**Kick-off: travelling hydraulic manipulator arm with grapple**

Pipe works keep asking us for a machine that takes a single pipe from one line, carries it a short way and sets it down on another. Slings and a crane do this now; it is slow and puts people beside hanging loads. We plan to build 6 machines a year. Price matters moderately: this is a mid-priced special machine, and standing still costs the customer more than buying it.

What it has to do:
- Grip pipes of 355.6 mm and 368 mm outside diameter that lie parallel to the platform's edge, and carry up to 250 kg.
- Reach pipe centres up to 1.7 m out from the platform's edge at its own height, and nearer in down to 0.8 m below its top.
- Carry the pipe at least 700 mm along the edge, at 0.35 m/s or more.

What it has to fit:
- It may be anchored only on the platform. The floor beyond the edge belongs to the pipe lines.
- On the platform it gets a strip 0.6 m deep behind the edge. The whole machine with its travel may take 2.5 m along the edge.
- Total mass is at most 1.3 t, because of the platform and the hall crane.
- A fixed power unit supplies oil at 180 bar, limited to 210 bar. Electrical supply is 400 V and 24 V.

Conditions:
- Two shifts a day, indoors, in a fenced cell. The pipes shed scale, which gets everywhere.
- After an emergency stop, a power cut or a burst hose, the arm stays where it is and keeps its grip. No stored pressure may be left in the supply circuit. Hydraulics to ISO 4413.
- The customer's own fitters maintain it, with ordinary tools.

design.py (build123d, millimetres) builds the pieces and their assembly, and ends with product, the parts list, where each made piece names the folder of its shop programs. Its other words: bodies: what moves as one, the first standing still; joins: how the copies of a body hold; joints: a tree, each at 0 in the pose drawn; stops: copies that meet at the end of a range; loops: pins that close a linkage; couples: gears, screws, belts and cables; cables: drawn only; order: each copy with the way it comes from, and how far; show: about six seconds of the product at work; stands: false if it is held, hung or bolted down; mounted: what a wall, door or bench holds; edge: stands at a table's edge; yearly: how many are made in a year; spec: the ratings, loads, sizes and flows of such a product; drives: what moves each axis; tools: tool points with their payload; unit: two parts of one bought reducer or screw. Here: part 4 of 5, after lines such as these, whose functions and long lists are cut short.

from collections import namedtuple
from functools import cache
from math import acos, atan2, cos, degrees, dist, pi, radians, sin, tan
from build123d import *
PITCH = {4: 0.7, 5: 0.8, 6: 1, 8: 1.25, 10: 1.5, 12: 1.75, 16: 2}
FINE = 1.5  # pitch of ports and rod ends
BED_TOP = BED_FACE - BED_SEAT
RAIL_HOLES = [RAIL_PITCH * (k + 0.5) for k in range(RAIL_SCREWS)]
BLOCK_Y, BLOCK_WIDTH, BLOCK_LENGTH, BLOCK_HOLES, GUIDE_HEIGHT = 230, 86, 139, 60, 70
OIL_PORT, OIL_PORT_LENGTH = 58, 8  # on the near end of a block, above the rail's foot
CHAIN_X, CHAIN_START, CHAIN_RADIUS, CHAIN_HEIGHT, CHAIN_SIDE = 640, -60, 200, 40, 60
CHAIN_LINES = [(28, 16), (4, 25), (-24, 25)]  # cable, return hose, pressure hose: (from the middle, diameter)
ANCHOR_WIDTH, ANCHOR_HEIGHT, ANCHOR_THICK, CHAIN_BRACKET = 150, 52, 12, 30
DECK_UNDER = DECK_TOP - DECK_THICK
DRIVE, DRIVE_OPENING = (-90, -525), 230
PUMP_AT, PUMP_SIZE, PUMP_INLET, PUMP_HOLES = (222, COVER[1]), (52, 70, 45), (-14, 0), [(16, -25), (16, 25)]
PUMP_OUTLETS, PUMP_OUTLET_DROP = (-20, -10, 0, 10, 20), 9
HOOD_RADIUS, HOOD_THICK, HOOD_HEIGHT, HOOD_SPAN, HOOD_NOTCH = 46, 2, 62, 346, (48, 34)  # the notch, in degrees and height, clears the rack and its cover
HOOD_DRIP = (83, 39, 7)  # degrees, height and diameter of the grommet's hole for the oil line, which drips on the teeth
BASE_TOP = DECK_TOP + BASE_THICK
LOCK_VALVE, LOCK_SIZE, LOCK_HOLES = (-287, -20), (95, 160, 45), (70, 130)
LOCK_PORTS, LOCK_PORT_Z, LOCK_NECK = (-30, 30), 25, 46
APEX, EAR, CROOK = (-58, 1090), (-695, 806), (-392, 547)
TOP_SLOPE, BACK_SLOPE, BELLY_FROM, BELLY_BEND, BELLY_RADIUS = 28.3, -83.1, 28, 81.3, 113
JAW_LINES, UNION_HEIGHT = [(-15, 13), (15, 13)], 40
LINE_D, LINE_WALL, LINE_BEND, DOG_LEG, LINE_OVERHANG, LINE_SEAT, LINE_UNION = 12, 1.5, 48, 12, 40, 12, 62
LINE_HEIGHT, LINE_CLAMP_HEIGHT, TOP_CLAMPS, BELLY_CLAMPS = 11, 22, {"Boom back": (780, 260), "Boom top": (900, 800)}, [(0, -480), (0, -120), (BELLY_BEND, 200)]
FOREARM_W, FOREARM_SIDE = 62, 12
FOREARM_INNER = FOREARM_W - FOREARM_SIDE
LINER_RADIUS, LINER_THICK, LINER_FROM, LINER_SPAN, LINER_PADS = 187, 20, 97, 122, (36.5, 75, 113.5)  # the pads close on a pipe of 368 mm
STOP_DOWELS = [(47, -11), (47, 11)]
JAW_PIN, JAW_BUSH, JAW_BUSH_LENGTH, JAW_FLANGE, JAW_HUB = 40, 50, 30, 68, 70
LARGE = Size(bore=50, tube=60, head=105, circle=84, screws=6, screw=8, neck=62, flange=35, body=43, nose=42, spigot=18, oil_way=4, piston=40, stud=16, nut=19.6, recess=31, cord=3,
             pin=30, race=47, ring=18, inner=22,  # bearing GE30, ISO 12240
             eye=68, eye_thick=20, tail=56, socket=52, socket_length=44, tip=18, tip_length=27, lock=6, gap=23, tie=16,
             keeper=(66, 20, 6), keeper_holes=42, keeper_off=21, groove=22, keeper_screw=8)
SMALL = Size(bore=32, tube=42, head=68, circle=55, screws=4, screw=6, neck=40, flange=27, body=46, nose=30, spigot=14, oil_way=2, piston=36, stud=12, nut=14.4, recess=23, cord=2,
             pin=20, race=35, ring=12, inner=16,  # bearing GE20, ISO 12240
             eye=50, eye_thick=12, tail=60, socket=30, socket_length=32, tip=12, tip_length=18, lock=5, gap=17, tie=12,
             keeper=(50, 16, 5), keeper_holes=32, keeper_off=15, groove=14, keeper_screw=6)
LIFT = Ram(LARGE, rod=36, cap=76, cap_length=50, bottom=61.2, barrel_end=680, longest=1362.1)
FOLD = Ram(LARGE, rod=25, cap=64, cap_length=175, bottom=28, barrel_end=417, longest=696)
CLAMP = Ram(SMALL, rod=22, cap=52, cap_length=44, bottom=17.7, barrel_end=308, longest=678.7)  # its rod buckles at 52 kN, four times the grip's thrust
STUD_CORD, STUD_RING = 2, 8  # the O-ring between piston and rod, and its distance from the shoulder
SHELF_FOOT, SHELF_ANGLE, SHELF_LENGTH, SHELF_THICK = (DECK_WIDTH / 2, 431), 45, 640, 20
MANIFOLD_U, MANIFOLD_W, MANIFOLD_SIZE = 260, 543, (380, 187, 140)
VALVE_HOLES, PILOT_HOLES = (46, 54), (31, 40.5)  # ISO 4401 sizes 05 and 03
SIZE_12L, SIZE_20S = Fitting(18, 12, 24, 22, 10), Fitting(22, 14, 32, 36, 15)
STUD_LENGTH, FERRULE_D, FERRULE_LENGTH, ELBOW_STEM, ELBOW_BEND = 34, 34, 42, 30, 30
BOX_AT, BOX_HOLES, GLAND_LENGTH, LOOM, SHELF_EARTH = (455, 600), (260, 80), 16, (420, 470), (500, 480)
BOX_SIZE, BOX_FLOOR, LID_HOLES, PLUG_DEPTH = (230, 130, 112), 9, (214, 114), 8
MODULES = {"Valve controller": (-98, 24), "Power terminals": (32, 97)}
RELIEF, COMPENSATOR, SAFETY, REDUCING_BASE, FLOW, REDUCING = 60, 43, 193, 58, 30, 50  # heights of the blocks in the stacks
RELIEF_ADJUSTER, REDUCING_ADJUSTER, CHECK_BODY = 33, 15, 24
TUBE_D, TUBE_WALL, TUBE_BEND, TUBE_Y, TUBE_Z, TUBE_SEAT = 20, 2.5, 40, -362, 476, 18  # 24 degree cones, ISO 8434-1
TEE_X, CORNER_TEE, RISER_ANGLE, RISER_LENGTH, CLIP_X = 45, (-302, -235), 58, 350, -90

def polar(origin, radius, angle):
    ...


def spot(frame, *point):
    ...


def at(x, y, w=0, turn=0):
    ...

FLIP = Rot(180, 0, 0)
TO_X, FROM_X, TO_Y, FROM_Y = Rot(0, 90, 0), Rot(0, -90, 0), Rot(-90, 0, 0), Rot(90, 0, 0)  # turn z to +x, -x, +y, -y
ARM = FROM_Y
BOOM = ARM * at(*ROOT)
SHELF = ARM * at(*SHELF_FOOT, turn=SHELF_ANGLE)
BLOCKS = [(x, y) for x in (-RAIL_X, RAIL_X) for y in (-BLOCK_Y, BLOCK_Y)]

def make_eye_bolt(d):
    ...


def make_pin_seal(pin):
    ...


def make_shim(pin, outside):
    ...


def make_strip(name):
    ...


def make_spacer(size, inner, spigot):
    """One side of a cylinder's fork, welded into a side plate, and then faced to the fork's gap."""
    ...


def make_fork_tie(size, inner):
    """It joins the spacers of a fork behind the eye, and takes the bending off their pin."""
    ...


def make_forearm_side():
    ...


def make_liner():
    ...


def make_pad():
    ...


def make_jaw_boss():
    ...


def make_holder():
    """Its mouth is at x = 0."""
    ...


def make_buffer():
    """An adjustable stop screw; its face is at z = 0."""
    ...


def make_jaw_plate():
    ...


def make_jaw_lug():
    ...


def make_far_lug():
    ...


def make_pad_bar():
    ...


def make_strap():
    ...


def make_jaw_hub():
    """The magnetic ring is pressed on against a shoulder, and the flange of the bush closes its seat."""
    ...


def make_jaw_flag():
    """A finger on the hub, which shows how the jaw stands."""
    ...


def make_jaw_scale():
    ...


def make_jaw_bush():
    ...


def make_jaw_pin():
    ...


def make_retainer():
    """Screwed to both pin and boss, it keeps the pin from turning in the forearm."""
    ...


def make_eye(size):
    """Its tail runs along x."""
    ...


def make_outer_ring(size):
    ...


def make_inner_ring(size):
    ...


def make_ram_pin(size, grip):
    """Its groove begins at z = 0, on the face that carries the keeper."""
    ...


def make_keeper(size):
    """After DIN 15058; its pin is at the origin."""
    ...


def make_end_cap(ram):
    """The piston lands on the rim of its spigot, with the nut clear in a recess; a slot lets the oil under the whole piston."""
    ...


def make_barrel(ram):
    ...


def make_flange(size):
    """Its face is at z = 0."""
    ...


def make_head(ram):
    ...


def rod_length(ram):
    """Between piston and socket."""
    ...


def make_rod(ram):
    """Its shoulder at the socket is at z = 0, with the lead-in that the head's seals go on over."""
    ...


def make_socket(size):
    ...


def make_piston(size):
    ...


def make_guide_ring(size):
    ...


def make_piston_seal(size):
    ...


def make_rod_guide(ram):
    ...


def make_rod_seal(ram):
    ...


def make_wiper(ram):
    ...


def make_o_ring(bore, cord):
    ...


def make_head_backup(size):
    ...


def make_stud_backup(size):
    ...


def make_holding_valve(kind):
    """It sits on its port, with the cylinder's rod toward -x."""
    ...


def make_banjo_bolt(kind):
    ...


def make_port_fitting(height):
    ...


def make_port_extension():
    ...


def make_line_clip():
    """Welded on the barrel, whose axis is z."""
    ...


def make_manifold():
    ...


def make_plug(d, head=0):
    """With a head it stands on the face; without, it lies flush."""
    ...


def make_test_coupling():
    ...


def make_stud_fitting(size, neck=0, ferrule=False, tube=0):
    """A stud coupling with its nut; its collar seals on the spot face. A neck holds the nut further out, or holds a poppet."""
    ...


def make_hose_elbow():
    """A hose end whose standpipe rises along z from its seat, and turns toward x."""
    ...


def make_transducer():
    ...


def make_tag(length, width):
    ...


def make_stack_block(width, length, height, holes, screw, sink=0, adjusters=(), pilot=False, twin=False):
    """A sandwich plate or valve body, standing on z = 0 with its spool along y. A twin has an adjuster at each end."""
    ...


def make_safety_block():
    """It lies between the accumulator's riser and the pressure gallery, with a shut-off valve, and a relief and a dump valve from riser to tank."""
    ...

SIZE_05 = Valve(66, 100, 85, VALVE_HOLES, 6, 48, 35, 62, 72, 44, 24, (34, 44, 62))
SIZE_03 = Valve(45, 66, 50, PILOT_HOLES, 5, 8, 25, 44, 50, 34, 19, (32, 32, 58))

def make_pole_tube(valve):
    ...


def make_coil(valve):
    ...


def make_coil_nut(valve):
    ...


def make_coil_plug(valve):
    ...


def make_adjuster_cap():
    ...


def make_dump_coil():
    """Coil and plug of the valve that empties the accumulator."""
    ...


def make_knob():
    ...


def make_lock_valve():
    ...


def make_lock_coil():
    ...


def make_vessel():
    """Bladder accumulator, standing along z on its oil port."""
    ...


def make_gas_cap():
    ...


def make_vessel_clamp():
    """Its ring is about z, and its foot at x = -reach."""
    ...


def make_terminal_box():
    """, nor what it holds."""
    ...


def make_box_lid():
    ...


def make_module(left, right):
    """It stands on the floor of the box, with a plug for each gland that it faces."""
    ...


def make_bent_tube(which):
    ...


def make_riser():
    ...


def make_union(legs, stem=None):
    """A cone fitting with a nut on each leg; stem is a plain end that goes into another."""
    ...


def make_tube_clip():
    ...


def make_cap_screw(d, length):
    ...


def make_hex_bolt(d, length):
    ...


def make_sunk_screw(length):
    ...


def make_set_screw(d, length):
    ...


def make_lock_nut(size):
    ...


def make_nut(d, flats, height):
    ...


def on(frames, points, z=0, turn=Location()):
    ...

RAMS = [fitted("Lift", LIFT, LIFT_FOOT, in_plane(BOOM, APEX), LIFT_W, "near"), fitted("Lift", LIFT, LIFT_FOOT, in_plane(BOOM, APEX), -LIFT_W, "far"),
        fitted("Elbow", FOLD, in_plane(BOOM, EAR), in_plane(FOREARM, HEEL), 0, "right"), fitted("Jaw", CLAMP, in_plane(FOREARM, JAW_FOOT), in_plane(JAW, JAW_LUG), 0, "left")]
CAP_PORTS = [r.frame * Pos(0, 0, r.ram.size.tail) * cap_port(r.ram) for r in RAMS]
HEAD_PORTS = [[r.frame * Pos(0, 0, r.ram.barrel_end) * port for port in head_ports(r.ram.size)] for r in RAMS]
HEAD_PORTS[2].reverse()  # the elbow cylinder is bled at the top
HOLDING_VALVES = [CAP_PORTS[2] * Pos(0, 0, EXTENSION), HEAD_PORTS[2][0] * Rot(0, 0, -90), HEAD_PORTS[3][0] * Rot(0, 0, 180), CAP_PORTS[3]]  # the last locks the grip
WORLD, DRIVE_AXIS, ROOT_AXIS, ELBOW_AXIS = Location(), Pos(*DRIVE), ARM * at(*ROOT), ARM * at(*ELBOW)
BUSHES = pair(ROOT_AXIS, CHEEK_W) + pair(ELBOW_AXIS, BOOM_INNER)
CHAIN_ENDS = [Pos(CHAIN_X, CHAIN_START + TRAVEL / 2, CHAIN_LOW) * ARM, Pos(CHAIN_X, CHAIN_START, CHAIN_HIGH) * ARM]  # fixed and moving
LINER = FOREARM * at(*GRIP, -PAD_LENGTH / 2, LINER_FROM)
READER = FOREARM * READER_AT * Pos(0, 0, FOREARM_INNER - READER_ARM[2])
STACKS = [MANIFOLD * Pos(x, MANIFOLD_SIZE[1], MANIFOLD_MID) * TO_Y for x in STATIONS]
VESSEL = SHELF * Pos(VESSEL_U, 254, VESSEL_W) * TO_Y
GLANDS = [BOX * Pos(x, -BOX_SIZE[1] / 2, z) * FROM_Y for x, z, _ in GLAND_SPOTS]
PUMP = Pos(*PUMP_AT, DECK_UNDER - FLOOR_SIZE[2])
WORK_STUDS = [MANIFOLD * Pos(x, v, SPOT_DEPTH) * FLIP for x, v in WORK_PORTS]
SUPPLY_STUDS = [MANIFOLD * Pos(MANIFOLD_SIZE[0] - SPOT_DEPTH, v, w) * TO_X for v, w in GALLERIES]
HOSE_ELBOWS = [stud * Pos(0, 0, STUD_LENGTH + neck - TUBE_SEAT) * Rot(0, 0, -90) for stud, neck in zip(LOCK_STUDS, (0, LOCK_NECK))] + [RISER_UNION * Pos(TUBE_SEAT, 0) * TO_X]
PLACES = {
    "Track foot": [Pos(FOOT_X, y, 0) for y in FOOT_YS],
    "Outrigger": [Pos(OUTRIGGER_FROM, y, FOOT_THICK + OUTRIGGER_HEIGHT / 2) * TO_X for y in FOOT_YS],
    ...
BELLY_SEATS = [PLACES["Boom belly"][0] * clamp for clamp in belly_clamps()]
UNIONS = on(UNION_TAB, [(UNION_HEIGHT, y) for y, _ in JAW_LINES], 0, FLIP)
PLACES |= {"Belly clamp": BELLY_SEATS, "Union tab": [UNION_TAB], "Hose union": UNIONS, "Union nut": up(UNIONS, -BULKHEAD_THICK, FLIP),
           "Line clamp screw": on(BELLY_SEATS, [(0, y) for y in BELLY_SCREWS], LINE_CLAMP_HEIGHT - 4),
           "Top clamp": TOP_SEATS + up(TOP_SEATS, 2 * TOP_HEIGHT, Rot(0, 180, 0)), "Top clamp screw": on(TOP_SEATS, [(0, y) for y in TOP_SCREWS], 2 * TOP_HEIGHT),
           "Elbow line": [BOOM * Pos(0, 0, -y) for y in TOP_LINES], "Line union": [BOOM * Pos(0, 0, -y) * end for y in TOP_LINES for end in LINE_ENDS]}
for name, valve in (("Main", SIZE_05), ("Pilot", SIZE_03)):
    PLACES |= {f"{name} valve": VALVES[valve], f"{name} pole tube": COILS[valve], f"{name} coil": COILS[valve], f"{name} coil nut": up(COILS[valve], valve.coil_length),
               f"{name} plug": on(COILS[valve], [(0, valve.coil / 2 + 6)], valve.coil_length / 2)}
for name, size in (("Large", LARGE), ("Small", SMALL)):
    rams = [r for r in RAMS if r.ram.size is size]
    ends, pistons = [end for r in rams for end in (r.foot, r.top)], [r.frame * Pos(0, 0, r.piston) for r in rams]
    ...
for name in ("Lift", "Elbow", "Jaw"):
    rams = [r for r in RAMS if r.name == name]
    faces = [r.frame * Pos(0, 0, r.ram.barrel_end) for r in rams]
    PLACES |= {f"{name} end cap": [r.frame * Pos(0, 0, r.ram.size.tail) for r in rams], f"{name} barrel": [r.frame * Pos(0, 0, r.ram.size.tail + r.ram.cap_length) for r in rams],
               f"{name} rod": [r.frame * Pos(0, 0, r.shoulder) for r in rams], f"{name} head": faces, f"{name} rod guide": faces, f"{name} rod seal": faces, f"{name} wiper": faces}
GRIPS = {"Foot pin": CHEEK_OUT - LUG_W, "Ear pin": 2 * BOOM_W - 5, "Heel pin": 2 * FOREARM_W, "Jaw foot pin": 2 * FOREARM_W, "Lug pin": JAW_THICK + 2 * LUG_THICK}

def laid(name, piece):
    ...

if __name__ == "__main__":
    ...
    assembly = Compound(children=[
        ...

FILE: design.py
        *laid("Forearm side", make_forearm_side()),  # Forearm side
        *laid("Forearm front", make_strip("Forearm front")),  # Forearm front
        *laid("Forearm back", make_strip("Forearm back")),  # Forearm back
        *laid("Heel spacer", make_spacer(LARGE, FOREARM_INNER, FOREARM_SIDE)),  # Heel spacer
        *laid("Jaw foot spacer", make_spacer(SMALL, FOREARM_INNER, FOREARM_SIDE)),  # Jaw foot spacer
        *laid("Jaw foot tie", make_fork_tie(SMALL, FOREARM_INNER)),  # Jaw foot tie
        *laid("Liner", make_liner()),  # Liner
        *laid("Pad", make_pad()),  # Pad
        *laid("Pad screw", make_sunk_screw(20)),  # Pad screw
        *laid("Jaw boss", make_jaw_boss()),  # Jaw boss
        *laid("Buffer holder", make_holder()),  # Buffer holder
        *laid("Buffer", make_buffer()),  # Buffer
        *laid("Buffer nut", make_nut(20, 30, 10)),  # Buffer nut
        *laid("Jaw pin", make_jaw_pin()),  # Jaw pin
        *laid("Retainer", make_retainer()),  # Retainer
        *laid("Retainer screw", make_cap_screw(6, 16)),  # Retainer screw
        *laid("Jaw plate", make_jaw_plate()),  # Jaw plate
        *laid("Jaw hub", make_jaw_hub()),  # Jaw hub
        *laid("Jaw flag", make_jaw_flag()),  # Jaw flag
        *laid("Jaw scale", make_jaw_scale()),  # Jaw scale
        *laid("Jaw bush", make_jaw_bush()),  # Jaw bush
        *laid("Jaw seal", make_pin_seal(JAW_PIN)),  # Jaw seal
        *laid("Jaw shim", make_shim(JAW_PIN, JAW_FLANGE)),  # Jaw shim
        *laid("Near lug", make_jaw_lug()),  # Near lug
        *laid("Far lug", make_far_lug()),  # Far lug
        *laid("Pad bar", make_pad_bar()),  # Pad bar
        *laid("Jaw strap", make_strap()),  # Jaw strap
        *laid("Foot pin", make_ram_pin(LARGE, GRIPS["Foot pin"])),  # Foot pin
        *laid("Ear pin", make_ram_pin(LARGE, GRIPS["Ear pin"])),  # Ear pin
        *laid("Heel pin", make_ram_pin(LARGE, GRIPS["Heel pin"])),  # Heel pin
        *laid("Jaw foot pin", make_ram_pin(SMALL, GRIPS["Jaw foot pin"])),  # Jaw foot pin
        *laid("Lug pin", make_ram_pin(SMALL, GRIPS["Lug pin"])),  # Lug pin
        *laid("Lift valve", make_holding_valve("lift")),  # Lift valve
        *laid("Lift banjo bolt", make_banjo_bolt("lift")),  # Lift banjo bolt
        *laid("Holding valve", make_holding_valve("small")),  # Holding valve
        *laid("Banjo bolt", make_banjo_bolt("small")),  # Banjo bolt
        *laid("Port extension", make_port_extension()),  # Port extension
        *laid("Port elbow", make_port_fitting(24)),  # Port elbow
        *laid("Bleed plug", make_port_fitting(16)),  # Bleed plug
        *laid("Line clip", make_line_clip()),  # Line clip
        *laid("Manifold", make_manifold()),  # Manifold
        *laid("Manifold screw", make_cap_screw(12, 35)),  # Manifold screw
        *laid("Gallery plug", make_plug(18)),  # Gallery plug
        *laid("Drilling plug", make_plug(14)),  # Drilling plug
        *laid("Cross plug", make_plug(8)),  # Cross plug
        *laid("Face plug", make_plug(10, 18)),  # Face plug
        *laid("Test coupling", make_test_coupling()),  # Test coupling
        *laid("Transducer", make_transducer()),  # Transducer
        *laid("Port tag", make_tag(24, 8)),  # Port tag
        *laid("Valve tag", make_tag(16, 34)),  # Valve tag
        *laid("Safety tag", make_tag(24, 42)),  # Safety tag
        *laid("Rating plate", make_tag(70, 28)),  # Rating plate
        *laid("Manifold eye", make_eye_bolt(8)),  # Manifold eye
        *laid("Hose stud", make_stud_fitting(SIZE_12L)),  # Hose stud
        *laid("Large hose stud", make_stud_fitting(SIZE_20S, ferrule=True)),  # Large hose stud
        *laid("Inlet check valve", make_stud_fitting(SIZE_20S, CHECK_BODY, ferrule=True)),  # Inlet check valve
        *laid("Tube stud", make_stud_fitting(SIZE_20S, tube=TUBE_D)),  # Tube stud
        *laid("Long tube stud", make_stud_fitting(SIZE_20S, LOCK_NECK, tube=TUBE_D)),  # Long tube stud
        *laid("Hose elbow", make_hose_elbow()),  # Hose elbow
        *laid("Relief plate", make_stack_block(66, 124, RELIEF, VALVE_HOLES, 6, adjusters=(RELIEF_ADJUSTER,), twin=True)),  # Relief plate
        *laid("Elbow relief plate", make_stack_block(66, 124, RELIEF, VALVE_HOLES, 6, adjusters=(RELIEF_ADJUSTER,))),  # Elbow relief plate
        *laid("Compensator plate", make_stack_block(66, 124, COMPENSATOR, VALVE_HOLES, 6)),  # Compensator plate
        *laid("Safety block", make_safety_block()),  # Safety block
        *laid("Reducing base", make_stack_block(60, 90, REDUCING_BASE, VALVE_HOLES, 6, 8, pilot=True)),  # Reducing base
        *laid("Flow plate", make_stack_block(45, 90, FLOW, PILOT_HOLES, 5, adjusters=(FLOW / 2,))),  # Flow plate
        *laid("Reducing plate", make_stack_block(45, 110, REDUCING, PILOT_HOLES, 5, adjusters=(REDUCING_ADJUSTER,))),  # Reducing plate
        *laid("Adjuster cap", make_adjuster_cap()),  # Adjuster cap
        *laid("Stack screw", make_cap_screw(6, 150)),  # Stack screw
        *laid("Reducing base screw", make_cap_screw(6, 60)),  # Reducing base screw
        *laid("Short pilot screw", make_cap_screw(5, 50)),  # Short pilot screw
        *laid("Long pilot screw", make_cap_screw(5, 130)),  # Long pilot screw
        *laid("Dump coil", make_dump_coil()),  # Dump coil
        *laid("Dump knob", make_knob()),  # Dump knob
        *laid("Lock valve", make_lock_valve()),  # Lock valve
        *laid("Lock coil", make_lock_coil()),  # Lock coil
        *laid("Lock valve screw", make_cap_screw(8, 50)),  # Lock valve screw
        *laid("Accumulator", make_vessel()),  # Accumulator
        *laid("Gas cap", make_gas_cap()),  # Gas cap
        *laid("Vessel clamp", make_vessel_clamp()),  # Vessel clamp
        *laid("Band screw", make_cap_screw(8, 30)),  # Band screw
        *laid("Clamp screw", make_sunk_screw(20)),  # Clamp screw
        *laid("Terminal box", make_terminal_box()),  # Terminal box
        *laid("Valve controller", make_module(*MODULES["Valve controller"])),  # Valve controller
        *laid("Power terminals", make_module(*MODULES["Power terminals"])),  # Power terminals
        *laid("Module screw", make_cap_screw(4, 10)),  # Module screw
        *laid("Box lid", make_box_lid()),  # Box lid
        *laid("Lid screw", make_cap_screw(4, 10)),  # Lid screw
        *laid("Box screw", make_cap_screw(6, 16)),  # Box screw
        *laid("Rear tube", make_bent_tube("rear")),  # Rear tube
        *laid("Front tube", make_bent_tube("front")),  # Front tube
        *laid("Riser tube", make_riser()),  # Riser tube
        *laid("Tee", make_union(["+x", "-x", "-y"])),  # Tee
        *laid("Swivel elbow", make_union(["+x"], stem="-z")),  # Swivel elbow
        *laid("Straight union", make_union(["+x", "-x"])),  # Straight union
        *laid("Tube clip", make_tube_clip()),  # Tube clip
        *laid("Tube clip screw", make_cap_screw(6, 50)),  # Tube clip screw
        *laid("Main valve", make_stack_block(*SIZE_05[:6])),  # Main valve
        *laid("Main pole tube", make_pole_tube(SIZE_05)),  # Main pole tube
        *laid("Main coil", make_coil(SIZE_05)),  # Main coil
        *laid("Main coil nut", make_coil_nut(SIZE_05)),  # Main coil nut
        *laid("Main plug", make_coil_plug(SIZE_05)),  # Main plug
        *laid("Pilot valve", make_stack_block(*SIZE_03[:6])),  # Pilot valve
        *laid("Pilot pole tube", make_pole_tube(SIZE_03)),  # Pilot pole tube
        *laid("Pilot coil", make_coil(SIZE_03)),  # Pilot coil
        *laid("Pilot coil nut", make_coil_nut(SIZE_03)),  # Pilot coil nut
        *laid("Pilot plug", make_coil_plug(SIZE_03)),  # Pilot plug
        *laid("Large eye", make_eye(LARGE)),  # Large eye

        *laid("Large outer ring", make_outer_ring(LARGE)),  # Large outer ring
        *laid("Large inner ring", make_inner_ring(LARGE)),  # Large inner ring
        *laid("Large flange", make_flange(LARGE)),  # Large flange
        *laid("Large head ring", make_o_ring(45, 3)),  # Large head ring
        *laid("Large head backup", make_head_backup(LARGE)),  # Large head backup
        *laid("Large head screw", make_cap_screw(8, 55)),  # Large head screw
        *laid("Large piston", make_piston(LARGE)),  # Large piston
        *laid("Large piston seal", make_piston_seal(LARGE)),  # Large piston seal
        *laid("Large stud ring", make_o_ring(LARGE.stud, STUD_CORD)),  # Large stud ring
        *laid("Large stud backup", make_stud_backup(LARGE)),  # Large stud backup
        *laid("Large piston nut", make_lock_nut(LARGE)),  # Large piston nut
        *laid("Large guide ring", make_guide_ring(LARGE)),  # Large guide ring
        *laid("Large socket", make_socket(LARGE)),  # Large socket
        *laid("Large lock screw", make_set_screw(6, 16)),  # Large lock screw
        *laid("Large keeper", make_keeper(LARGE)),  # Large keeper
        *laid("Large keeper bolt", make_hex_bolt(8, 16)),  # Large keeper bolt
        *laid("Small eye", make_eye(SMALL)),  # Small eye
        *laid("Small outer ring", make_outer_ring(SMALL)),  # Small outer ring
        *laid("Small inner ring", make_inner_ring(SMALL)),  # Small inner ring
        *laid("Small flange", make_flange(SMALL)),  # Small flange
        *laid("Small head ring", make_o_ring(29, 2)),  # Small head ring
        *laid("Small head backup", make_head_backup(SMALL)),  # Small head backup
        *laid("Small head screw", make_cap_screw(6, 55)),  # Small head screw
        *laid("Small piston", make_piston(SMALL)),  # Small piston
        *laid("Small piston seal", make_piston_seal(SMALL)),  # Small piston seal
        *laid("Small stud ring", make_o_ring(SMALL.stud, STUD_CORD)),  # Small stud ring
        *laid("Small stud backup", make_stud_backup(SMALL)),  # Small stud backup
        *laid("Small piston nut", make_lock_nut(SMALL)),  # Small piston nut
        *laid("Small guide ring", make_guide_ring(SMALL)),  # Small guide ring
        *laid("Small socket", make_socket(SMALL)),  # Small socket
        *laid("Small lock screw", make_set_screw(5, 8)),  # Small lock screw
        *laid("Small keeper", make_keeper(SMALL)),  # Small keeper
        *laid("Small keeper bolt", make_hex_bolt(6, 16)),  # Small keeper bolt
        *laid("Lift end cap", make_end_cap(LIFT)),  # Lift end cap
        *laid("Lift barrel", make_barrel(LIFT)),  # Lift barrel
        *laid("Lift rod", make_rod(LIFT)),  # Lift rod
        *laid("Lift head", make_head(LIFT)),  # Lift head
        *laid("Lift rod guide", make_rod_guide(LIFT)),  # Lift rod guide
        *laid("Lift rod seal", make_rod_seal(LIFT)),  # Lift rod seal
        *laid("Lift wiper", make_wiper(LIFT)),  # Lift wiper
        *laid("Elbow end cap", make_end_cap(FOLD)),  # Elbow end cap
        *laid("Elbow barrel", make_barrel(FOLD)),  # Elbow barrel
        *laid("Elbow rod", make_rod(FOLD)),  # Elbow rod
        *laid("Elbow head", make_head(FOLD)),  # Elbow head
        *laid("Elbow rod guide", make_rod_guide(FOLD)),  # Elbow rod guide
        *laid("Elbow rod seal", make_rod_seal(FOLD)),  # Elbow rod seal
        *laid("Elbow wiper", make_wiper(FOLD)),  # Elbow wiper
        *laid("Jaw end cap", make_end_cap(CLAMP)),  # Jaw end cap
        *laid("Jaw barrel", make_barrel(CLAMP)),  # Jaw barrel
        *laid("Jaw rod", make_rod(CLAMP)),  # Jaw rod
        *laid("Jaw head", make_head(CLAMP)),  # Jaw head
        *laid("Jaw rod guide", make_rod_guide(CLAMP)),  # Jaw rod guide
        *laid("Jaw rod seal", make_rod_seal(CLAMP)),  # Jaw rod seal
        *laid("Jaw wiper", make_wiper(CLAMP)),  # Jaw wiper
    ])


# ======== The product
S235, S355, C45, CRMO, SHAFT, BRONZE = "mild steel S235", "structural steel S355", "steel C45", "alloy steel 42CrMo4", "hardened shaft steel", "phosphor bronze"
YELLOW, BLUE, GREY, SLATE = "#e2b600 paint", "#0a3a8e paint", "#b4b7b8 paint", "#595b58 paint"
ZINC, STEEL, BLACKENED, GUNMETAL = "zinc steel", "steel", "blackened steel", "#77766f steel"
GUIDE = "profile rail guide size 45, 1680 long, with two ball blocks that have steel scrapers, seals and oil ports"
MOTOR = "synchronous servo motor 400 V 1.9 kW, 6 Nm 3000 rpm, with brake and absolute encoder"
REDUCER = "planetary reducer 28:1, size 120, 260 Nm, 520 Nm in an emergency stop"
MAIN_VALVE, PILOT_VALVE = "proportional 4/3 valve size 05, 24 V 40 W", "solenoid 4/3 valve size 03, 24 V 30 W"
SAFETY_BLOCK, LOCK_BLOCK = "accumulator safety block with shut-off, relief and normally open dump valve, 24 V 20 W", "distributor block with two seat valves, 24 V 20 W"
ACCUMULATOR, ENCLOSURE = "bladder accumulator 2.5 l, 330 bar", "die-cast enclosure 230 x 130 x 116, IP66, with 23 cable glands"
NEAR, FAR, UP, DOWN, RIGHT, LEFT = (0, -1, 0), (0, 1, 0), (0, 0, 1), (0, 0, -1), (1, 0, 0), (-1, 0, 0)


def made(name, material, finish, **more):
    return {name: {"folder": name.lower().replace(" ", "_"), "material": material, "finish": finish, **more}}


def bought(name, sold_as, finish=None, grams=None, material="steel", **more):
    return {name: {"bought": sold_as, **({"finish": finish} if finish else {}), **({"grams": grams, "material": material} if grams else {}), **more}}


def male(d, pitch, start, end):
    return {"male": True, "d": d, "pitch": pitch, "from": [0, 0, start], "to": [0, 0, end]}


def female(d, pitch, start, end):
    return {"male": False, "d": d, "pitch": pitch, "from": list(start), "to": list(end)}


def tapped_down(d, points, top, depth):
    return [female(d, PITCH[d], (x, y, top), (x, y, top - depth)) for x, y in points]


def rod_threads(ram):
    size, piston = ram.size, -rod_length(ram) - ram.size.piston
    return [male(size.tip, FINE, 3, size.tip_length), male(size.stud, PITCH[size.stud], piston + 3, piston - size.stud - 8)]


def stud_thread(size):
    return [male(size.thread, FINE, 0, -size.stud)]


def some(name, *numbers):
    return [f"{name}-{k}" for k in numbers or range(1, len(PLACES[name]) + 1)]


def every(*names):
    return [copy for name in names for copy in some(name)]


def way_of(frame, local=(0, 0, 1)):
    return [round(b - a, 6) for a, b in zip(spot(frame, 0, 0, 0), spot(frame, *local))]


def put(name, *numbers, way=None, local=(0, 0, 1), travel=80):
    """Steps that bring copies in, each along its own z unless a way is given."""
    steps = {}
    for copy in some(name, *numbers):
        direction = way or way_of(PLACES[name][int(copy.rpartition("-")[2]) - 1], local)
        steps.setdefault(tuple(direction), []).append(copy)
    return [{"put": copies, "from": list(direction), "travel": travel} for direction, copies in steps.items()]


def together(copies, way, travel):
    return [{"put": copies, "from": list(way), "travel": travel}]


def sprung_in(name, *numbers):
    # split rings are opened; seals are stretched or folded into their grooves
    return [{"put": some(name, *numbers), "in_place": "opened"}]


def group(name, steps, way, travel):
    return [{"group": name, "steps": steps}, {"put": [f"@{name}"], "from": list(way), "travel": travel}]


def joined(how, first, others):
    return [[first, other, how] for other in others]


def paired(how, first, second):
    return [[a, b, how] for a, b in zip(first, second)]


BACK = (0, 0, -1)


def cylinder(k):
    """The copies of a cylinder's barrel and rod, their joins, and the steps that build it."""
    fit = RAMS[k]
    kind, size = fit.name, "Large" if fit.ram.size is LARGE else "Small"
    i = [r.name for r in RAMS[:k + 1]].count(kind)
    j = [r.ram.size for r in RAMS[:k + 1]].count(fit.ram.size)
    foot, top, out, back = 2 * j - 1, 2 * j, way_of(fit.frame), way_of(fit.frame, BACK)
    screws = range(fit.ram.size.screws * (j - 1) + 1, fit.ram.size.screws * j + 1)
    own, shared = lambda *parts: [f"{kind} {part}-{i}" for part in parts], lambda *parts: [f"{size} {part}-{j}" for part in parts]
    fittings = {"Lift": [("Lift valve", i), ("Lift banjo bolt", i), ("Port elbow", i)], "Elbow": [("Port extension", 1), ("Holding valve", 1, 2), ("Banjo bolt", 1, 2)],
                "Jaw": [("Holding valve", 3, 4), ("Banjo bolt", 3, 4)]}[kind] + [("Bleed plug", k + 1)]
    clip = some("Line clip", k + 1) if kind == "Lift" else []
    barrel = [*own("barrel", "end cap", "head", "rod guide", "rod seal", "wiper"), *shared("flange", "head ring", "head backup"), *some(f"{size} head screw", *screws), *clip,
              f"{size} eye-{foot}", f"{size} outer ring-{foot}", *(copy for fitting in fittings for copy in some(*fitting))]
    rod = [*own("rod"), *shared("piston", "piston seal", "stud ring", "piston nut", "socket"), *some(f"{size} guide ring", foot, top), *some(f"{size} lock screw", foot, top),
           *some(f"{size} stud backup", foot, top), f"{size} eye-{top}", f"{size} outer ring-{top}"]
    joins = [*joined("weld", *own("barrel"), own("end cap") + shared("flange") + clip), [f"{size} eye-{foot}", *own("end cap"), "weld"], [f"{size} eye-{top}", *shared("socket"), "weld"],
             *paired("press", some(f"{size} outer ring", foot, top), some(f"{size} eye", foot, top))]

    def bearing_in(end):
        return together([f"{size} outer ring-{end}", f"{size} inner ring-{end}"], NEAR, 50)

    head = [*put(f"{kind} head", i), *sprung_in(f"{kind} rod guide", i), *sprung_in(f"{kind} rod seal", i), *sprung_in(f"{kind} wiper", i),
            *sprung_in(f"{size} head backup", j), *sprung_in(f"{size} head ring", j)]
    inner_seals = [*put(f"{size} piston", j), *sprung_in(f"{size} stud backup", foot, top), *sprung_in(f"{size} stud ring", j)]
    piston = [*put(f"{kind} rod", i), *group(f"piston {k + 1}", inner_seals, back, 80), *put(f"{size} piston nut", j),
              *sprung_in(f"{size} piston seal", j), *sprung_in(f"{size} guide ring", foot, top)]
    eye = [*put(f"{size} socket", j), *put(f"{size} eye", top, way=out), *bearing_in(top)]
    # The barrel is honed right through with its flange and clip on, and washed; only then is its end cap welded in
    steps = [*put(f"{kind} barrel", i), *put(f"{size} flange", j), *(put("Line clip", k + 1, local=(1, 0, 0)) if clip else []),
             *put(f"{kind} end cap", i, way=back), *put(f"{size} eye", foot, way=back), *bearing_in(foot),
             *group(f"piston rod {k + 1}", piston, out, fit.ram.barrel_end), *group(f"cylinder head {k + 1}", head, out, fit.length - fit.ram.barrel_end),
             *put(f"{size} head screw", *screws), *group(f"rod eye {k + 1}", eye, out, 60), *put(f"{size} lock screw", foot, top, travel=30),
             *(step for fitting in fittings for step in put(*fitting))]
    return {"barrel": barrel, "rod": rod, "joins": joins, "steps": steps, "drive": own("barrel", "rod")}


CYLINDERS = [cylinder(k) for k in range(len(RAMS))]
RAM_NAMES = ["near lift", "far lift", "elbow", "jaw"]


def pinned(size, k, pin, number=1):
    return [*put(pin, number, travel=GRIPS[pin] + 15), *put(f"{size} keeper", k, local=(0, 1, 0), travel=15), *put(f"{size} keeper bolt", 2 * k - 1, 2 * k, travel=30)]


def fork_parts(size, *forks):
    return [copy for k in forks for copy in (f"{size} keeper-{k}", f"{size} inner ring-{k}", *some(f"{size} keeper bolt", 2 * k - 1, 2 * k))]


def pivot_parts(k):
    """Bushes, caps and encoder of the root (1) or the elbow (2)."""
    ends = 2 * k - 1, 2 * k
    return [*some("Pivot bush", *ends), *some("Pivot seal", *ends), f"Grease nipple-{k}", f"Long nipple-{k}", *some("Encoder screw", *ends), f"Encoder cap-{k}", f"Magnet seal-{k}", f"Encoder-{k}", *some("Cap screw", *range(8 * k - 7, 8 * k + 1))]


def pivot_steps(k, name, length, shims_from):
    ends = 2 * k - 1, 2 * k
    return [*put("Pivot shim", *ends, way=shims_from, travel=150), *put(f"{name} pin", travel=length), *put("Pin lock screw", k, travel=40), *put("Encoder magnet", k), *put(f"{name} cap"),
            *group(f"encoder cap {k}", [*put("Encoder cap", k), *sprung_in("Magnet seal", k)], FAR, 80),
            *put("Cap screw", *range(8 * k - 7, 8 * k + 1)), *put("Grease nipple", k), *put("Long nipple", k), *put("Encoder", k), *put("Encoder screw", *ends)]


def valve_steps(name):
    return [step for k in (1, 2) for step in together([f"{name} valve-{k}", *(copy for part in ("pole tube", "coil", "coil nut", "plug") for copy in some(f"{name} {part}", 2 * k - 1, 2 * k))], way_of(STACKS[0]), 120)]


def toward(frame, angle):
    return way_of(frame, (*polar((0, 0), 1, angle), 0))


BOOM_SIDES, BOOM_WALLS = every("Boom near side", "Boom far side"), every("Root sleeve", "Apex tube", "Stiffener", "Diaphragm", "Boom nose", "Boom top", "Boom back", "Boom belly", "Rest pad", "Ear tie")
FOREARM_WALLS = every("Elbow sleeve", "Forearm front", "Forearm back", "Liner", "Jaw foot tie")
bodies = {
    "track": [],
    "boom": [*BOOM_SIDES, *BOOM_WALLS, *every("Apex boss", "Apex bridge", "Apex cheek", "Apex gusset", "Doubler", "Ear spacer", "Stop plate", "Stop screw", "Stop dowel", "Bulkhead bracket", "Bulkhead rib", "Bracket screw",
                                              "Belly clamp", "Top clamp", "Top clamp screw", "Elbow line", "Line union", "Line clamp screw", "Union tab", "Hose union", "Union nut", "Root pin", "Elbow cap", "Ear pin", "Boom tag"), *some("Pivot shim", 1, 2),
             "Spare coupling-1", "Bulkhead nut-4", "Pin lock screw-1", "Encoder magnet-1", "Sensor-1", *some("Sensor screw", 1, 2), *some("Foot pin", 2, 4), *fork_parts("Large", 2, 4, 5), *pivot_parts(2)],
    "forearm": [*FOREARM_WALLS, *every("Forearm side", "Heel spacer", "Jaw foot spacer", "Jaw boss", "Buffer holder", "Buffer", "Buffer nut", "Elbow pin", "Heel pin", "Jaw foot pin", "Jaw pin", "Retainer", "Retainer screw", "Jaw shim"),
                *some("Pivot shim", 3, 4), "Pin lock screw-2", "Encoder magnet-2", *every("Reader arm", "Jaw reader", "Reader screw"), "Grease nipple-3", *some("Sensor screw", 3, 4), *some("Pad", 1, 2, 3), *some("Pad screw", *range(1, 7)), *fork_parts("Large", 6), *fork_parts("Small", 1)],
    "jaw": [*every("Jaw plate", "Jaw hub", "Jaw flag", "Jaw scale", "Jaw bush", "Jaw seal", "Near lug", "Far lug", "Pad bar", "Jaw strap", "Lug pin"), *some("Pad", 4, 5), *some("Pad screw", *range(7, 11)), *fork_parts("Small", 2)],
    "pinion": every("Pinion", "Key", "Pinion screw", "Reducer output"),
    "rotor": every("Motor rotor", "Motor key", "Reducer input"),
    **{f"{name} {part}": parts[part] for name, parts in zip(RAM_NAMES, CYLINDERS) for part in ("barrel", "rod")},
}
bodies["track"] = [*every("Track foot", "Outrigger", "Track post", "Track beam", "Track bed", "Supply plate", "Rail", "Rail screw", "Rack", "Rack screw", "End stop", "Bumper", "Supply socket", "Bulkhead union"),
                   *every("Rail cap", "Rack cover", "Rack cover screw", "Bumper nut", "Limit cam", "Chain tray", "Chain anchor"), "Chain bracket-1", *some("Chain screw", 1, 2), "Earth stud-1", *some("Bulkhead nut", 1, 2, 3)]
bodies["carriage"] = [copy for copy in every(*PLACES) if not any(copy in copies for copies in bodies.values())]

# Welds are MAG fillets, made before seats are milled, bored or honed, and before painting. Only a barrel's groove weld to its end cap follows the honing.
joins = [
    *paired("weld", some("Outrigger"), some("Track foot")), *paired("weld", some("Track post"), some("Outrigger", 1, 1, 2, 2)), *paired("weld", some("Track post"), some("Track beam", 1, 2, 1, 2)),
    *joined("weld", "Track bed-1", every("Track beam", "End stop", "Limit cam")), *joined("weld", "Chain tray-1", every("Outrigger", "Chain anchor", "Supply plate")),
    *joined("weld", "Deck-1", every("Drive seat", "Striker", "Tank floor", "Chain driver", "Shelf", "Shelf gusset")), *joined("weld", "Shelf-1", every("Shelf gusset", "Guard")), ["Adapter-1", "Pinion hood-1", "weld"],
    *joined("weld", "Pedestal base-1", [*every("Cheek", "Far cheek", "Foot lug"), "Cross web-1"]), *(join for cheek in every("Cheek", "Far cheek") for join in joined("weld", cheek, some("Cross web"))),
    *paired("weld", every("Cheek", "Far cheek"), some("Cheek rib")), *paired("weld", some("Foot lug"), some("Foot spacer")),
    *(join for side in BOOM_SIDES for join in joined("weld", side, BOOM_WALLS)),
    *(join for name in ("Apex boss", "Apex gusset", "Doubler", "Ear spacer") for join in paired("weld", BOOM_SIDES, some(name))),
    *(join for name in ("Apex boss", "Apex cheek") for join in paired("weld", some("Apex bridge"), some(name))), ["Bulkhead bracket-1", "Bulkhead rib-1", "weld"], ["Boom belly-1", "Union tab-1", "weld"],
    *(join for side in some("Forearm side") for join in joined("weld", side, FOREARM_WALLS)),
    *(join for name in ("Heel spacer", "Jaw foot spacer", "Jaw boss", "Buffer holder") for join in paired("weld", some("Forearm side", 1, 2, 1, 2), some(name))),
    *joined("weld", "Ear tie-1", some("Ear spacer")), *joined("weld", "Jaw foot tie-1", some("Jaw foot spacer")),
    *joined("weld", "Jaw plate-1", every("Jaw hub", "Near lug", "Far lug", "Pad bar", "Jaw strap")), ["Jaw hub-1", "Jaw flag-1", "weld"],
    *paired("press", some("Pivot bush"), every("Root housing", "Doubler")), *joined("press", "Jaw hub-1", every("Jaw bush", "Jaw scale")),
    *paired("press", some("Stop dowel"), [side for side in BOOM_SIDES for _ in STOP_DOWELS] * 2), *paired("press", some("Stop dowel"), [plate for plate in some("Stop plate") for _ in STOP_DOWELS]),
    *(join for plate in every("Deck", "Pedestal base") for join in joined("press", plate, some("Base dowel"))),
    *paired("press", some("Rail cap"), [rail for rail in some("Rail") for _ in RAIL_HOLES]),
    *joined("clamp", "Accumulator-1", some("Vessel clamp")), *(join for line in some("Elbow line") for join in joined("clamp", line, some("Top clamp"))),
    *joined("glue", "Manifold-1", every("Port tag", "Valve tag", "Safety tag", "Rating plate")), ["Reducer-1", "Reducer tag-1", "glue"], ["Boom near side-1", "Boom tag-1", "glue"],
    # the caps clip onto their adjusters
    *paired("press", some("Adjuster cap"), every("Relief plate", "Elbow relief plate", "Relief plate", "Reducing plate")),
    # cutting rings under union nuts, which can be undone
    *joined("crimp", "Rear tube-1", ["Tube stud-1", "Tee-1"]), *joined("crimp", "Front tube-1", some("Tee")), ["Swivel elbow-1", "Tee-1", "crimp"], *joined("crimp", "Riser tube-1", every("Swivel elbow", "Straight union")),
    *paired("crimp", some("Hose elbow"), ["Tube stud-2", "Long tube stud-1", "Straight union-1"]), *paired("crimp", some("Line union"), some("Elbow line", 1, 1, 2, 2)),
    *(join for parts in CYLINDERS for join in parts["joins"]),
]

track_steps = [
    *put("Track foot"), *put("Outrigger", way=UP), *put("Track post"), *put("Track beam", way=UP), *put("Track bed"), *put("End stop"), *put("Limit cam"),
    *put("Chain tray", way=UP), *put("Chain anchor", way=UP), *put("Supply plate", way=UP),
    *put("Rail"), *put("Rail screw"), *put("Rail cap"), *put("Rack"), *put("Rack screw"), *put("Rack cover"), *put("Rack cover screw"),
    *put("Guide block", 2, 4, way=NEAR, travel=760), *put("Guide block", 1, 3, way=NEAR, travel=300),
    *put("Bumper", travel=90), *put("Bumper nut", travel=45), *put("Chain bracket", 1), *put("Chain screw", 1, 2), *put("Earth stud", 1), *put("Bulkhead union"), *put("Supply socket"), *put("Bulkhead nut", 1, 2, 3),
]
carriage_steps = [
    *group("carriage", [*put("Deck"), *put("Drive seat", way=DOWN), *put("Striker", way=DOWN), *put("Tank floor", way=DOWN), *put("Shelf", way=RIGHT), *put("Shelf gusset", way=DOWN),
                        *put("Chain driver", way=RIGHT), *put("Guard"), *put("Earth stud", 2), *put("Oil pump", way=DOWN), *put("Pump screw")], UP, 200),
    *put("Chain bracket", 2), *put("Chain screw", 3, 4),
    *put("Block screw"), *put("Home switch"), *put("Switch nut"), *put("End plate", 1, way=NEAR), *put("End plate", 2, way=FAR, travel=900), *put("End plate screw"),
    *group("travel drive", [*together(every("Reducer", "Reducer output", "Reducer input"), UP, 80), *put("Key", way=RIGHT, travel=20),
                            *group("adapter", [*put("Adapter"), *put("Pinion hood", way=DOWN), *sprung_in("Hood grommet")], DOWN, 100), *put("Reducer screw"), *put("Pinion", way=DOWN), *put("Pinion screw", travel=35)], UP, 150),
    *put("Adapter screw"), *put("Dust plug", travel=20), *put("Reducer tag", way=NEAR), *group("motor", [*together(every("Motor", "Motor rotor"), UP, 80), *put("Motor key", way=RIGHT, travel=20)], UP, 80), *put("Motor screw", travel=260), *put("Motor eye"), *put("Cover"), *put("Cover bolt"), *put("Filler cap"),
    *group("pedestal", [*put("Pedestal base"), *put("Foot lug", way=UP), *put("Foot spacer", local=BACK), *put("Cheek", way=UP), *put("Far cheek", way=UP), *put("Cheek rib", 1, way=NEAR), *put("Cheek rib", 2, way=FAR),
                        *put("Cross web", 1, way=UP, travel=450), *put("Cross web", 2, way=RIGHT, travel=320)], UP, 100),
    *put("Base dowel"), *put("Base screw"),
    *(step for k in (1, 2) for step in group(f"root bearing {k}", [*put("Root housing", k), *put("Pivot bush", k, local=BACK), *sprung_in("Pivot seal", k)], way_of(BUSHES[k - 1]), 80)),
    *put("Housing screw"), *together(every("Lock valve", "Lock coil"), UP, 80), *put("Lock valve screw"),
    *put("Tube stud", 2, travel=30), *put("Long tube stud", travel=30), *put("Hose elbow", 1, 2, travel=22),
]
boom_steps = [
    *put("Boom far side"), *put("Root sleeve", travel=300), *put("Apex tube"), *put("Ear spacer", 2, way=NEAR), *put("Ear tie", way=NEAR, travel=160), *put("Stiffener"), *put("Diaphragm", way=NEAR, travel=160),
    *(step for name in ("Boom nose", "Boom belly") for step in put(name, way=NEAR, travel=300)),
    *group("near side", [*put("Boom near side"), *put("Ear spacer", 1, way=FAR)], NEAR, 120),
    # top and back close the box once the seams inside are welded
    *put("Boom top", local=(-1, 0, 0), travel=1350), *put("Boom back", travel=150), *put("Rest pad"), *put("Union tab", local=(1, 0, 0)), *put("Apex boss"), *(step for name in ("Apex bridge", "Apex cheek", "Apex gusset", "Doubler") for k, way in ((1, NEAR), (2, FAR)) for step in put(name, k, way=way)),
    *put("Pivot bush", 3, 4, local=BACK, travel=40), *sprung_in("Pivot seal", 3, 4), *put("Boom tag"), *put("Stop plate"), *put("Stop dowel"), *put("Stop screw"),
    *put("Sensor", 1, travel=30), *put("Sensor screw", 1, 2), *group("bulkhead", [*put("Bulkhead bracket"), *put("Bulkhead rib", way=NEAR, travel=120)], NEAR, 80),
    *put("Top clamp", 1, 2, 3, 4), *put("Elbow line", way=toward(BOOM, (BACK_SLOPE + TOP_SLOPE) / 2 + 90), travel=150), *put("Line union", travel=30), *put("Top clamp", 5, 6, 7, 8, local=BACK), *put("Top clamp screw"),
    *put("Belly clamp", travel=40), *put("Line clamp screw", travel=35), *put("Hose union", travel=40), *put("Union nut", travel=30),
    *put("Bracket screw"), *put("Spare coupling", travel=60), *put("Bulkhead nut", 4),
]
forearm_steps = [
    *put("Forearm side", 2), *put("Elbow sleeve", travel=120), *put("Heel spacer", 2, way=NEAR), *put("Jaw foot spacer", 2, way=NEAR), *put("Jaw foot tie", way=NEAR, travel=120), *put("Forearm back", way=NEAR, travel=120),
    *group("forearm near side", [*put("Forearm side", 1), *put("Heel spacer", 1, way=FAR), *put("Jaw foot spacer", 1, way=FAR)], NEAR, 100),
    *put("Forearm front", local=BACK), *put("Liner", way=toward(LINER, LINER_SPAN / 2 + 180), travel=200), *put("Jaw boss", 1, way=NEAR), *put("Jaw boss", 2, way=FAR), *put("Buffer holder"),
    *(step for k in range(1, 5) for step in group(f"buffer {k}", [*put("Buffer", k), *put("Buffer nut", k, local=BACK)], way_of(PLACES["Buffer"][k - 1]), 60)),
    *put("Pad", 1, 2, 3, travel=30), *put("Pad screw", *range(1, 7), travel=30),
    *group("read head", [*put("Reader arm"), *put("Jaw reader"), *put("Reader screw")], way_of(READER, (-1, 0, 0)), 260), *put("Sensor screw", 3, 4),
]
jaw_steps = [
    *put("Jaw plate"), *put("Jaw hub"), *put("Near lug"), *put("Far lug", way=FAR), *put("Pad bar", travel=40), *put("Jaw strap", way=RIGHT), *put("Jaw flag", local=(1, 0, 0)),
    *put("Jaw scale"), *put("Jaw bush", local=BACK), *sprung_in("Jaw seal"), *put("Pad", 4, 5, travel=30), *put("Pad screw", *range(7, 11), travel=30),
]
manifold_steps = [
    *put("Manifold"), *(step for name in ("Gallery plug", "Drilling plug", "Cross plug", "Face plug", "Test coupling", "Transducer", "Port tag", "Valve tag", "Safety tag", "Rating plate", "Manifold eye",
                                          "Hose stud", "Large hose stud", "Inlet check valve", "Relief plate", "Elbow relief plate", "Compensator plate") for step in put(name)), *put("Tube stud", 1),
    *together(every("Safety block", "Dump coil", "Dump knob"), way_of(STACKS[2]), 120), *put("Reducing base"), *put("Reducing base screw"), *valve_steps("Main"), *put("Stack screw", travel=220),
    *put("Flow plate", way=toward(SHELF, 0)), *put("Reducing plate", way=toward(SHELF, 0)), *valve_steps("Pilot"), *put("Short pilot screw"), *put("Long pilot screw", travel=180), *put("Adjuster cap"),
]
order = [
    *track_steps, *carriage_steps,
    *(step for k in (0, 1) for step in [*group(f"{RAM_NAMES[k]} cylinder", CYLINDERS[k]["steps"], way_of(RAMS[k].frame), 150), *pinned("Large", 2 * k + 1, "Foot pin", 2 * k + 1)]),
    *group("boom", boom_steps, way_of(RAMS[0].frame), 1500), *pivot_steps(1, "Root", 450, RIGHT), *pinned("Large", 2, "Foot pin", 2), *pinned("Large", 4, "Foot pin", 4),
    *group("forearm", forearm_steps, toward(ARM, 185), 300), *pivot_steps(2, "Elbow", 250, toward(ARM, 200)),
    *group("elbow cylinder", CYLINDERS[2]["steps"], toward(ARM, 113), 200), *pinned("Large", 5, "Ear pin"), *pinned("Large", 6, "Heel pin"),
    *group("moving jaw", jaw_steps, toward(ARM, -20), 130), *put("Jaw shim", way=RIGHT, travel=380), *put("Jaw pin", travel=180), *put("Grease nipple", 3), *put("Retainer"), *put("Retainer screw"),
    {"group": "jaw cylinder", "steps": CYLINDERS[3]["steps"]}, {"put": ["@jaw cylinder"], "path": [[150, 0, 0], [40, 0, -130], [0, -400, 0]]}, *pinned("Small", 1, "Jaw foot pin"), *pinned("Small", 2, "Lug pin"),
    *group("manifold", manifold_steps, way_of(STACKS[0]), 200), *put("Manifold screw"),
    *(step for name in ("Terminal box", "Box screw", *MODULES, "Module screw", "Box lid", "Lid screw") for step in put(name, travel=100)),
    *put("Vessel clamp", way=FAR), *put("Clamp screw"), *together(every("Accumulator", "Gas cap"), way_of(VESSEL), 400), *put("Band screw"),
    *put("Rear tube", way=FAR, travel=30), *put("Tee", 1, way=LEFT, travel=40), *put("Front tube", way=LEFT, travel=40), *put("Tee", 2, way=FAR, travel=35),
    *put("Swivel elbow", way=NEAR, travel=35), *put("Riser tube", travel=40), *put("Straight union", local=(1, 0, 0), travel=40), *put("Hose elbow", 3, travel=30), *put("Tube clip"), *put("Tube clip screw"),
]


# ---- Hoses and cables. The short steel lines on the cylinders and the manifold are drawn like them
def route(d, finish, *legs):
    """A leg is a body with its points. At a Location the line runs along its z; at a plain point it heads from one neighbour to the other."""
    stations = [(body, point) for body, *points in legs for point in points]
    spots = [point.position if isinstance(point, Location) else Vector(point) for _, point in stations]

    def heading(k):
        if isinstance(stations[k][1], Location):
            return Vector(way_of(stations[k][1]))
        before, after = spots[k] - spots[k - 1], spots[k + 1] - spots[k]
        return (before.normalized() * after.length + after.normalized() * before.length).normalized()

    return {"d": d, "finish": finish, "through": [[body, [round(v, 1) for v in spots[k]], [round(v, 3) for v in heading(k)]] for k, (body, _) in enumerate(stations)]}


def via(x, y, z, *way):
    return Location(Plane((x, y, z), z_dir=way))


def out_of(frame, z=0):
    return frame * Pos(0, 0, z)


def into(frame, z=0):
    return frame * Pos(0, 0, z) * FLIP


def round_about(frame, radius, angles, y):
    turn = FROM_Y if angles[0] > angles[-1] else TO_Y
    return [Pos(0, y, 0) * frame * Rot(0, 0, angle) * Pos(radius, 0) * turn for angle in angles]


def clamped(seat, y, turn=TO_X):
    return seat * Pos(0, y, LINE_HEIGHT) * turn


def under_belly(y):
    """From the root toward the nose."""
    bend = round_about(BOOM * at(*CROOK, turn=BELLY_FROM), BELLY_RADIUS - LINE_HEIGHT, (0, BELLY_BEND / 2, BELLY_BEND), y)
    return [clamped(BELLY_SEATS[0], y), clamped(BELLY_SEATS[1], y), *bend, clamped(BELLY_SEATS[2], y)]


def oil_line(k, *onward):
    """From an outlet of the pump, along the underside of the deck."""
    outlet = PUMP * Pos(-PUMP_SIZE[0] / 2 - OIL_PORT_LENGTH, PUMP_OUTLETS[k], -PUMP_OUTLET_DROP) * FROM_X
    lane, y, z = 129 + 9 * k, outlet.position.Y, outlet.position.Z
    return route(4, OIL_LINE, ("carriage", outlet, outlet * Pos(0, 0, 9 * (4 - k) + 1), via(lane, y + 22, z, *FAR), via(lane, -445, z + 2, *FAR), via(lane, -410, UNDER_DECK, *FAR), *onward))


def across_deck(y, start, end):
    return via(start, y, UNDER_DECK, *LEFT), via(end, y, UNDER_DECK, *LEFT)


def beside_block(x):
    """Past the inner side of a near block."""
    return via(x, -BLOCK_Y - 90, UNDER_DECK, *FAR), via(x, 60, UNDER_DECK, *FAR)


def from_box(k):
    """From its plug through a gland, and past the far edge of the shelf."""
    return out_of(GLANDS[k], PLUGGED), out_of(GLANDS[k], 165)


def loom(k):
    """Down the back of the manifold, and through the shelf."""
    u, w = LOOM[0] + 5 * (k % 3 - 1), LOOM[1] + 5 * (k // 3) - 7.5
    return [SHELF * Pos(u + aside, v, w) * FROM_Y for aside, v in ((15, 300), (0, -SHELF_THICK))]


def into_box(k):
    return into(GLANDS[k], GLAND_LENGTH + 4), into(GLANDS[k], PLUGGED)


def coil_cable(k, *start):
    return route(4, CABLE, ("carriage", *start, *loom(k), *into_box(k)))


def plug_cable(k, valve, plug):
    """It leaves the gland toward the other plug of its valve, and passes beside the far one."""
    gland = plug * Pos(0, valve.plug[2] - 14, -valve.plug[1] / 2 - 14) * FLIP
    u, v, w = spot(SHELF.inverse() * gland, 0, 0)
    side, far = 1 if u < LOOM[0] else -1, k % 2
    aside = [SHELF * Pos(u + 20 * side, v - 3, w + 20) * (TO_X if side > 0 else FROM_X), SHELF * Pos(u + 40 * side, v - 6, w) * FLIP] if far else [SHELF * Pos(u + 30 * side, v, w - 55) * FLIP]
    return coil_cable(k, gland, *aside, SHELF * Pos(u + side * (30 + 10 * far), v - 6 * far, MANIFOLD_W - 20) * FLIP)


def lift_lines(k, *bends):
    """Two hoses from the lock valve to a lift valve, and the line from there to the cylinder's head."""
    side, barrel, fit, valve = 2 * k - 1, f"{RAM_NAMES[k]} barrel", RAMS[k], CAP_PORTS[k]
    hoses = [route(12, HOSE, ("carriage", via(LOCK_VALVE[0] + 36, LOCK_VALVE[1] + side * y, BASE_TOP + LOCK_SIZE[2], *UP), bend),
                   (barrel, valve * Pos(x, side * 18, 24) * (FROM_Y if k else TO_Y))) for y, x, bend in zip((12, 32), (-16, 4), bends)]
    clip = LARGE.tube / 2 + 11, -4
    head = route(10, BLUE, (barrel, valve * Pos(-85, 4, 15) * FROM_X, fit.frame * Pos(*clip, 300), fit.frame * Pos(*clip, 540), fit.frame * Pos(62, 0, 630), HEAD_PORTS[k][0] * Pos(10, 0, 13) * FROM_X))
    return [*hoses, head]


def through_pedestal(y, z):
    """From behind the cheeks forward through both webs."""
    return via(430, y - 90, z - 10, 0, 1, 0), via(330, y, z - 38, -1, 0, 0.3), via(270, y, z + 8, -1, 0, 0.5), via(100, y, z + 15, *LEFT)


def chain_ends(x, *depths):
    """Points of a line in the chain, at its fixed end and at its moving one; depths are measured into the chain."""
    return [CHAIN_ENDS[0] * Pos(x, 0, -depth) * FLIP for depth in depths], [CHAIN_ENDS[1] * Pos(x, 0, -depth) for depth in reversed(depths)]


def elbow_hoses(k, rising, falling):
    """One hose from the manifold, with a loop for the boom's swing, to the foot of a steel line; and one from its head to the cylinder."""
    foot, head = PLACES["Line union"][2 * k:2 * k + 2]
    return route(14, HOSE, ("carriage", STUDS[3 - k], *rising), ("boom", into(foot, LINE_UNION))), route(14, HOSE, ("boom", out_of(head, LINE_UNION), *falling))


def through_chain(k, finish, start, *onward):
    x, d = CHAIN_LINES[k]
    fixed, moving = chain_ends(x, -ANCHOR_THICK, CHAIN_BRACKET)
    return route(d, finish, ("track", start, *fixed), ("carriage", *moving, *onward))


def signal_cable(k, y, behind, *legs):
    """From the terminal box under the root sleeve and along the belly."""
    return route(5, CABLE, ("carriage", *from_box(k), behind, via(420, y, 640, -1, 0, 0.3), via(308, y, 735, -0.3, 0, 1)), ("boom", *under_belly(y)), *legs)


# Hoses are compact wire-braid, ISO 11237 type R19, for 280 bar. Over the whole range of the joints none bends tighter than its type allows:
# R100 for DN16 (24 and 25 mm), R65 for DN10 (18 mm) and R50 for DN6 (12 to 14 mm). The two that roll in the chain lie at twice that.
HOSE, CHAIN, CABLE, EARTH, OIL_LINE = "black rubber", "black plastic", "#2b2b2b plastic", "#8fae2a plastic", "#d9d2b0 plastic"
PLUGGED, UNDER_DECK, HOSE_END = PLUG_DEPTH - BOX_SIZE[1] / 2, DECK_UNDER - 4, STUD_LENGTH + FERRULE_LENGTH
STUDS = [out_of(stud, HOSE_END if k < 2 else STUD_LENGTH) for k, stud in enumerate(WORK_STUDS)]
ELBOW_ENDS = [elbow * Pos(ELBOW_BEND + 2 + FERRULE_LENGTH, 0, ELBOW_STEM + ELBOW_BEND) * TO_X for elbow in HOSE_ELBOWS]
BLOCK_PORTS = on(WORLD, [(x, y - BLOCK_LENGTH / 2 - OIL_PORT_LENGTH) for x, y in BLOCKS], BED_TOP + OIL_PORT, TO_Y)

ELBOW_VALVE, ELBOW_HEAD_VALVE, JAW_VALVE, GRIP_VALVE = HOLDING_VALVES
hoses = [
    # The energy chain, which rolls in its tray, is drawn as its two side bands
    *(route(CHAIN_HEIGHT, CHAIN, ("track", *fixed), ("carriage", *moving)) for fixed, moving in (chain_ends(x, CHAIN_BRACKET) for x in (-CHAIN_SIDE, CHAIN_SIDE))),
    # Return and pressure from the track, through the chain; the pressure enters by a check valve
    through_chain(1, HOSE, out_of(PLACES["Bulkhead union"][0], 85), via(707, -285, 789, 0.5, -0.45, 1), via(770, -415, 1074, 0.1, -1, 1), via(761, -569, 1120, -0.25, -1, -0.3), into(SUPPLY_STUDS[1], HOSE_END)),
    through_chain(2, HOSE, out_of(PLACES["Bulkhead union"][1], 85), via(716, -303, 699, 1, -0.5, 0.85), via(851, -387, 985, 0.2, -0.4, 1), via(835, -525, 1074, -0.35, -1, -0.1), into(SUPPLY_STUDS[0], HOSE_END + CHECK_BODY)),
    # Accumulator, to its own gallery and so to the safety block
    route(14, HOSE, ("carriage", out_of(SUPPLY_STUDS[2], STUD_LENGTH), via(745, -570, 1040, -0.2, -0.1, 1), VESSEL)),
    # The third valve circulates oil through this loop, to warm and flush the supply hoses
    route(10, "#8a9478 paint", ("carriage", STUDS[5], via(515, -450, 965, 0.2, 0.2, 1), via(575, -430, 1035, 1, 0.2, 0), via(620, -440, 950, -0.2, 0, -1), into(WORK_STUDS[4], STUD_LENGTH))),
    # Boom: across the deck and through the near cheek to the lock valve
    route(24, HOSE, ("carriage", STUDS[1], via(345, -320, 660, -0.4, 0.3, -1), via(150, -265, 505, -1, 0, -0.1), via(0, -275, 502, -1, 0.05, 0), via(-117, -160, 497, -0.1, 1, 0), into(ELBOW_ENDS[1]))),
    route(24, HOSE, ("carriage", STUDS[0], via(410, -334, 620, -0.4, 0.3, -1), via(240, -315, 486, -1, 0, 0), via(-20, -305, 486, -1, 0.1, 0), into(ELBOW_ENDS[0]))),
    *lift_lines(0, via(-264, -152, 647, 0.55, -1, 0.05), via(-240, -123, 619, 0.4, -1, 0.25)),
    *lift_lines(1, via(-266, 115, 649, 0.2, 1, 0.15), via(-241, 110, 622, 0.35, 1, 0.2)),
    # Return hoses: lock valve, near lift valve (braided), and the spare coupling on the boom, whose hose starts along the boom's axis
    route(18, HOSE, ("carriage", via(CORNER_TEE[0], CORNER_TEE[1] + 44, TUBE_Z, *FAR), via(CORNER_TEE[0], LOCK_VALVE[1] - 80, BASE_TOP + 16, *FAR))),
    route(12, ZINC, ("carriage", via(*CORNER_TEE, TUBE_Z + 44, *UP)), ("near lift barrel", CAP_PORTS[0] * Pos(-70, -39, 30) * TO_Y)),
    route(24, HOSE, ("carriage", ELBOW_ENDS[2]), ("boom", into(PLACES["Spare coupling"][0], 85))),
    # Elbow: over the apex to a holding valve on each port, each opened through a pilot line from the other
    *elbow_hoses(0, (via(460, -370, 760, 0.2, 1, -0.7), via(490, -230, 620, 0, 1, -0.5), via(502, -50, 692, 0.05, 0.45, 1)),
                 ((-150, -45, 1650), (-245, -45, 1646), (-345, -45, 1614), (-507, -47, 1535), (-610, -56, 1478), ELBOW_HEAD_VALVE * Pos(2, 20, 22) * FROM_Y)),
    *elbow_hoses(1, (via(512, -383, 724, 0.25, 1, -0.65), via(507, -210, 611, 0, 1, -0.65), via(512, -22, 670, 0.05, 0.5, 1)),
                 ((-150, -14, 1650), (-245, -14, 1646), (-345, -14, 1620), (-450, -6, 1602), ELBOW_VALVE * Pos(16, 0, 24) * FROM_X)),
    *(route(6, BLUE, ("elbow barrel", ELBOW_VALVE * Pos(-24, y, 5) * FLIP, *(ELBOW_VALVE * Pos(x, y, -28) * FROM_X for x in (-57, -90)),
                      *(ELBOW_HEAD_VALVE * Pos(-22, way, z) * FROM_Y for way in (60, 20)))) for y, z in ((-12, 10), (-3, 19))),
    # Jaw: under the root sleeve and along the belly, with a loop for the elbow
    *(route(13, HOSE, ("carriage", STUDS[6 + k], *way, via(420, y, 630, -1, 0, 0.2), via(305, y, 730, -0.3, 0, 1)), ("boom", *under_belly(y), out_of(UNIONS[k], -30)))
      for k, ((y, _), way) in enumerate(zip(JAW_LINES, ((via(600, -380, 820, -0.1, 0.7, -1), via(545, -149, 601, -0.2, 1, -0.4)), (via(580, -370, 860, 0, 0.7, -1), via(560, -130, 630, -0.2, 1, -0.4)))))),
    *(route(13, HOSE, ("boom", out_of(union, 60), via(-550, y, 1165, -0.7, 0, -1)), ("jaw barrel", via(-595, y, 790, 0, 0, -1), via(-725, y, 640, *LEFT), JAW_VALVE * Pos(16, 0.8 * y, 24) * FROM_X))
      for union, (y, _) in zip(UNIONS, JAW_LINES)),
    # The closing oil goes on to the holding valve on the cap port, which locks the grip; only pressure in the opening line frees it, through the pilot line
    route(8, "#8a9478 paint", ("jaw barrel", JAW_VALVE * Pos(-20, -20, 19) * FROM_Y, via(-864, -46, 858, -0.13, 0, 1), via(-880, -44, 985, -0.13, 0, 1), GRIP_VALVE * Pos(-20, 20, 19) * FROM_Y)),
    route(6, "#8a9478 paint", ("jaw barrel", JAW_VALVE * Pos(-20, 20, 19) * TO_Y, via(-864, 44, 858, -0.13, 0, 1), via(-880, 44, 985, -0.13, 0, 1), GRIP_VALVE * Pos(-20, -20, 19) * TO_Y)),
    # Slideway oil: to the pinion, and to each guide block
    oil_line(0, *across_deck(-385, 104, 0), via(-65, -385, 396, *LEFT), *(via(DRIVE[0], y, DECK_UNDER - HOOD_HEIGHT + HOOD_DRIP[1], *NEAR) for y in (-410, DRIVE[1] + 37))),
    oil_line(1, *across_deck(-377, 105, -132), BLOCK_PORTS[0]),
    oil_line(2, *across_deck(-369, 106, -73), *beside_block(-114), BLOCK_PORTS[1]),
    oil_line(3, *beside_block(114), BLOCK_PORTS[3]),
    oil_line(4, BLOCK_PORTS[2]),
]
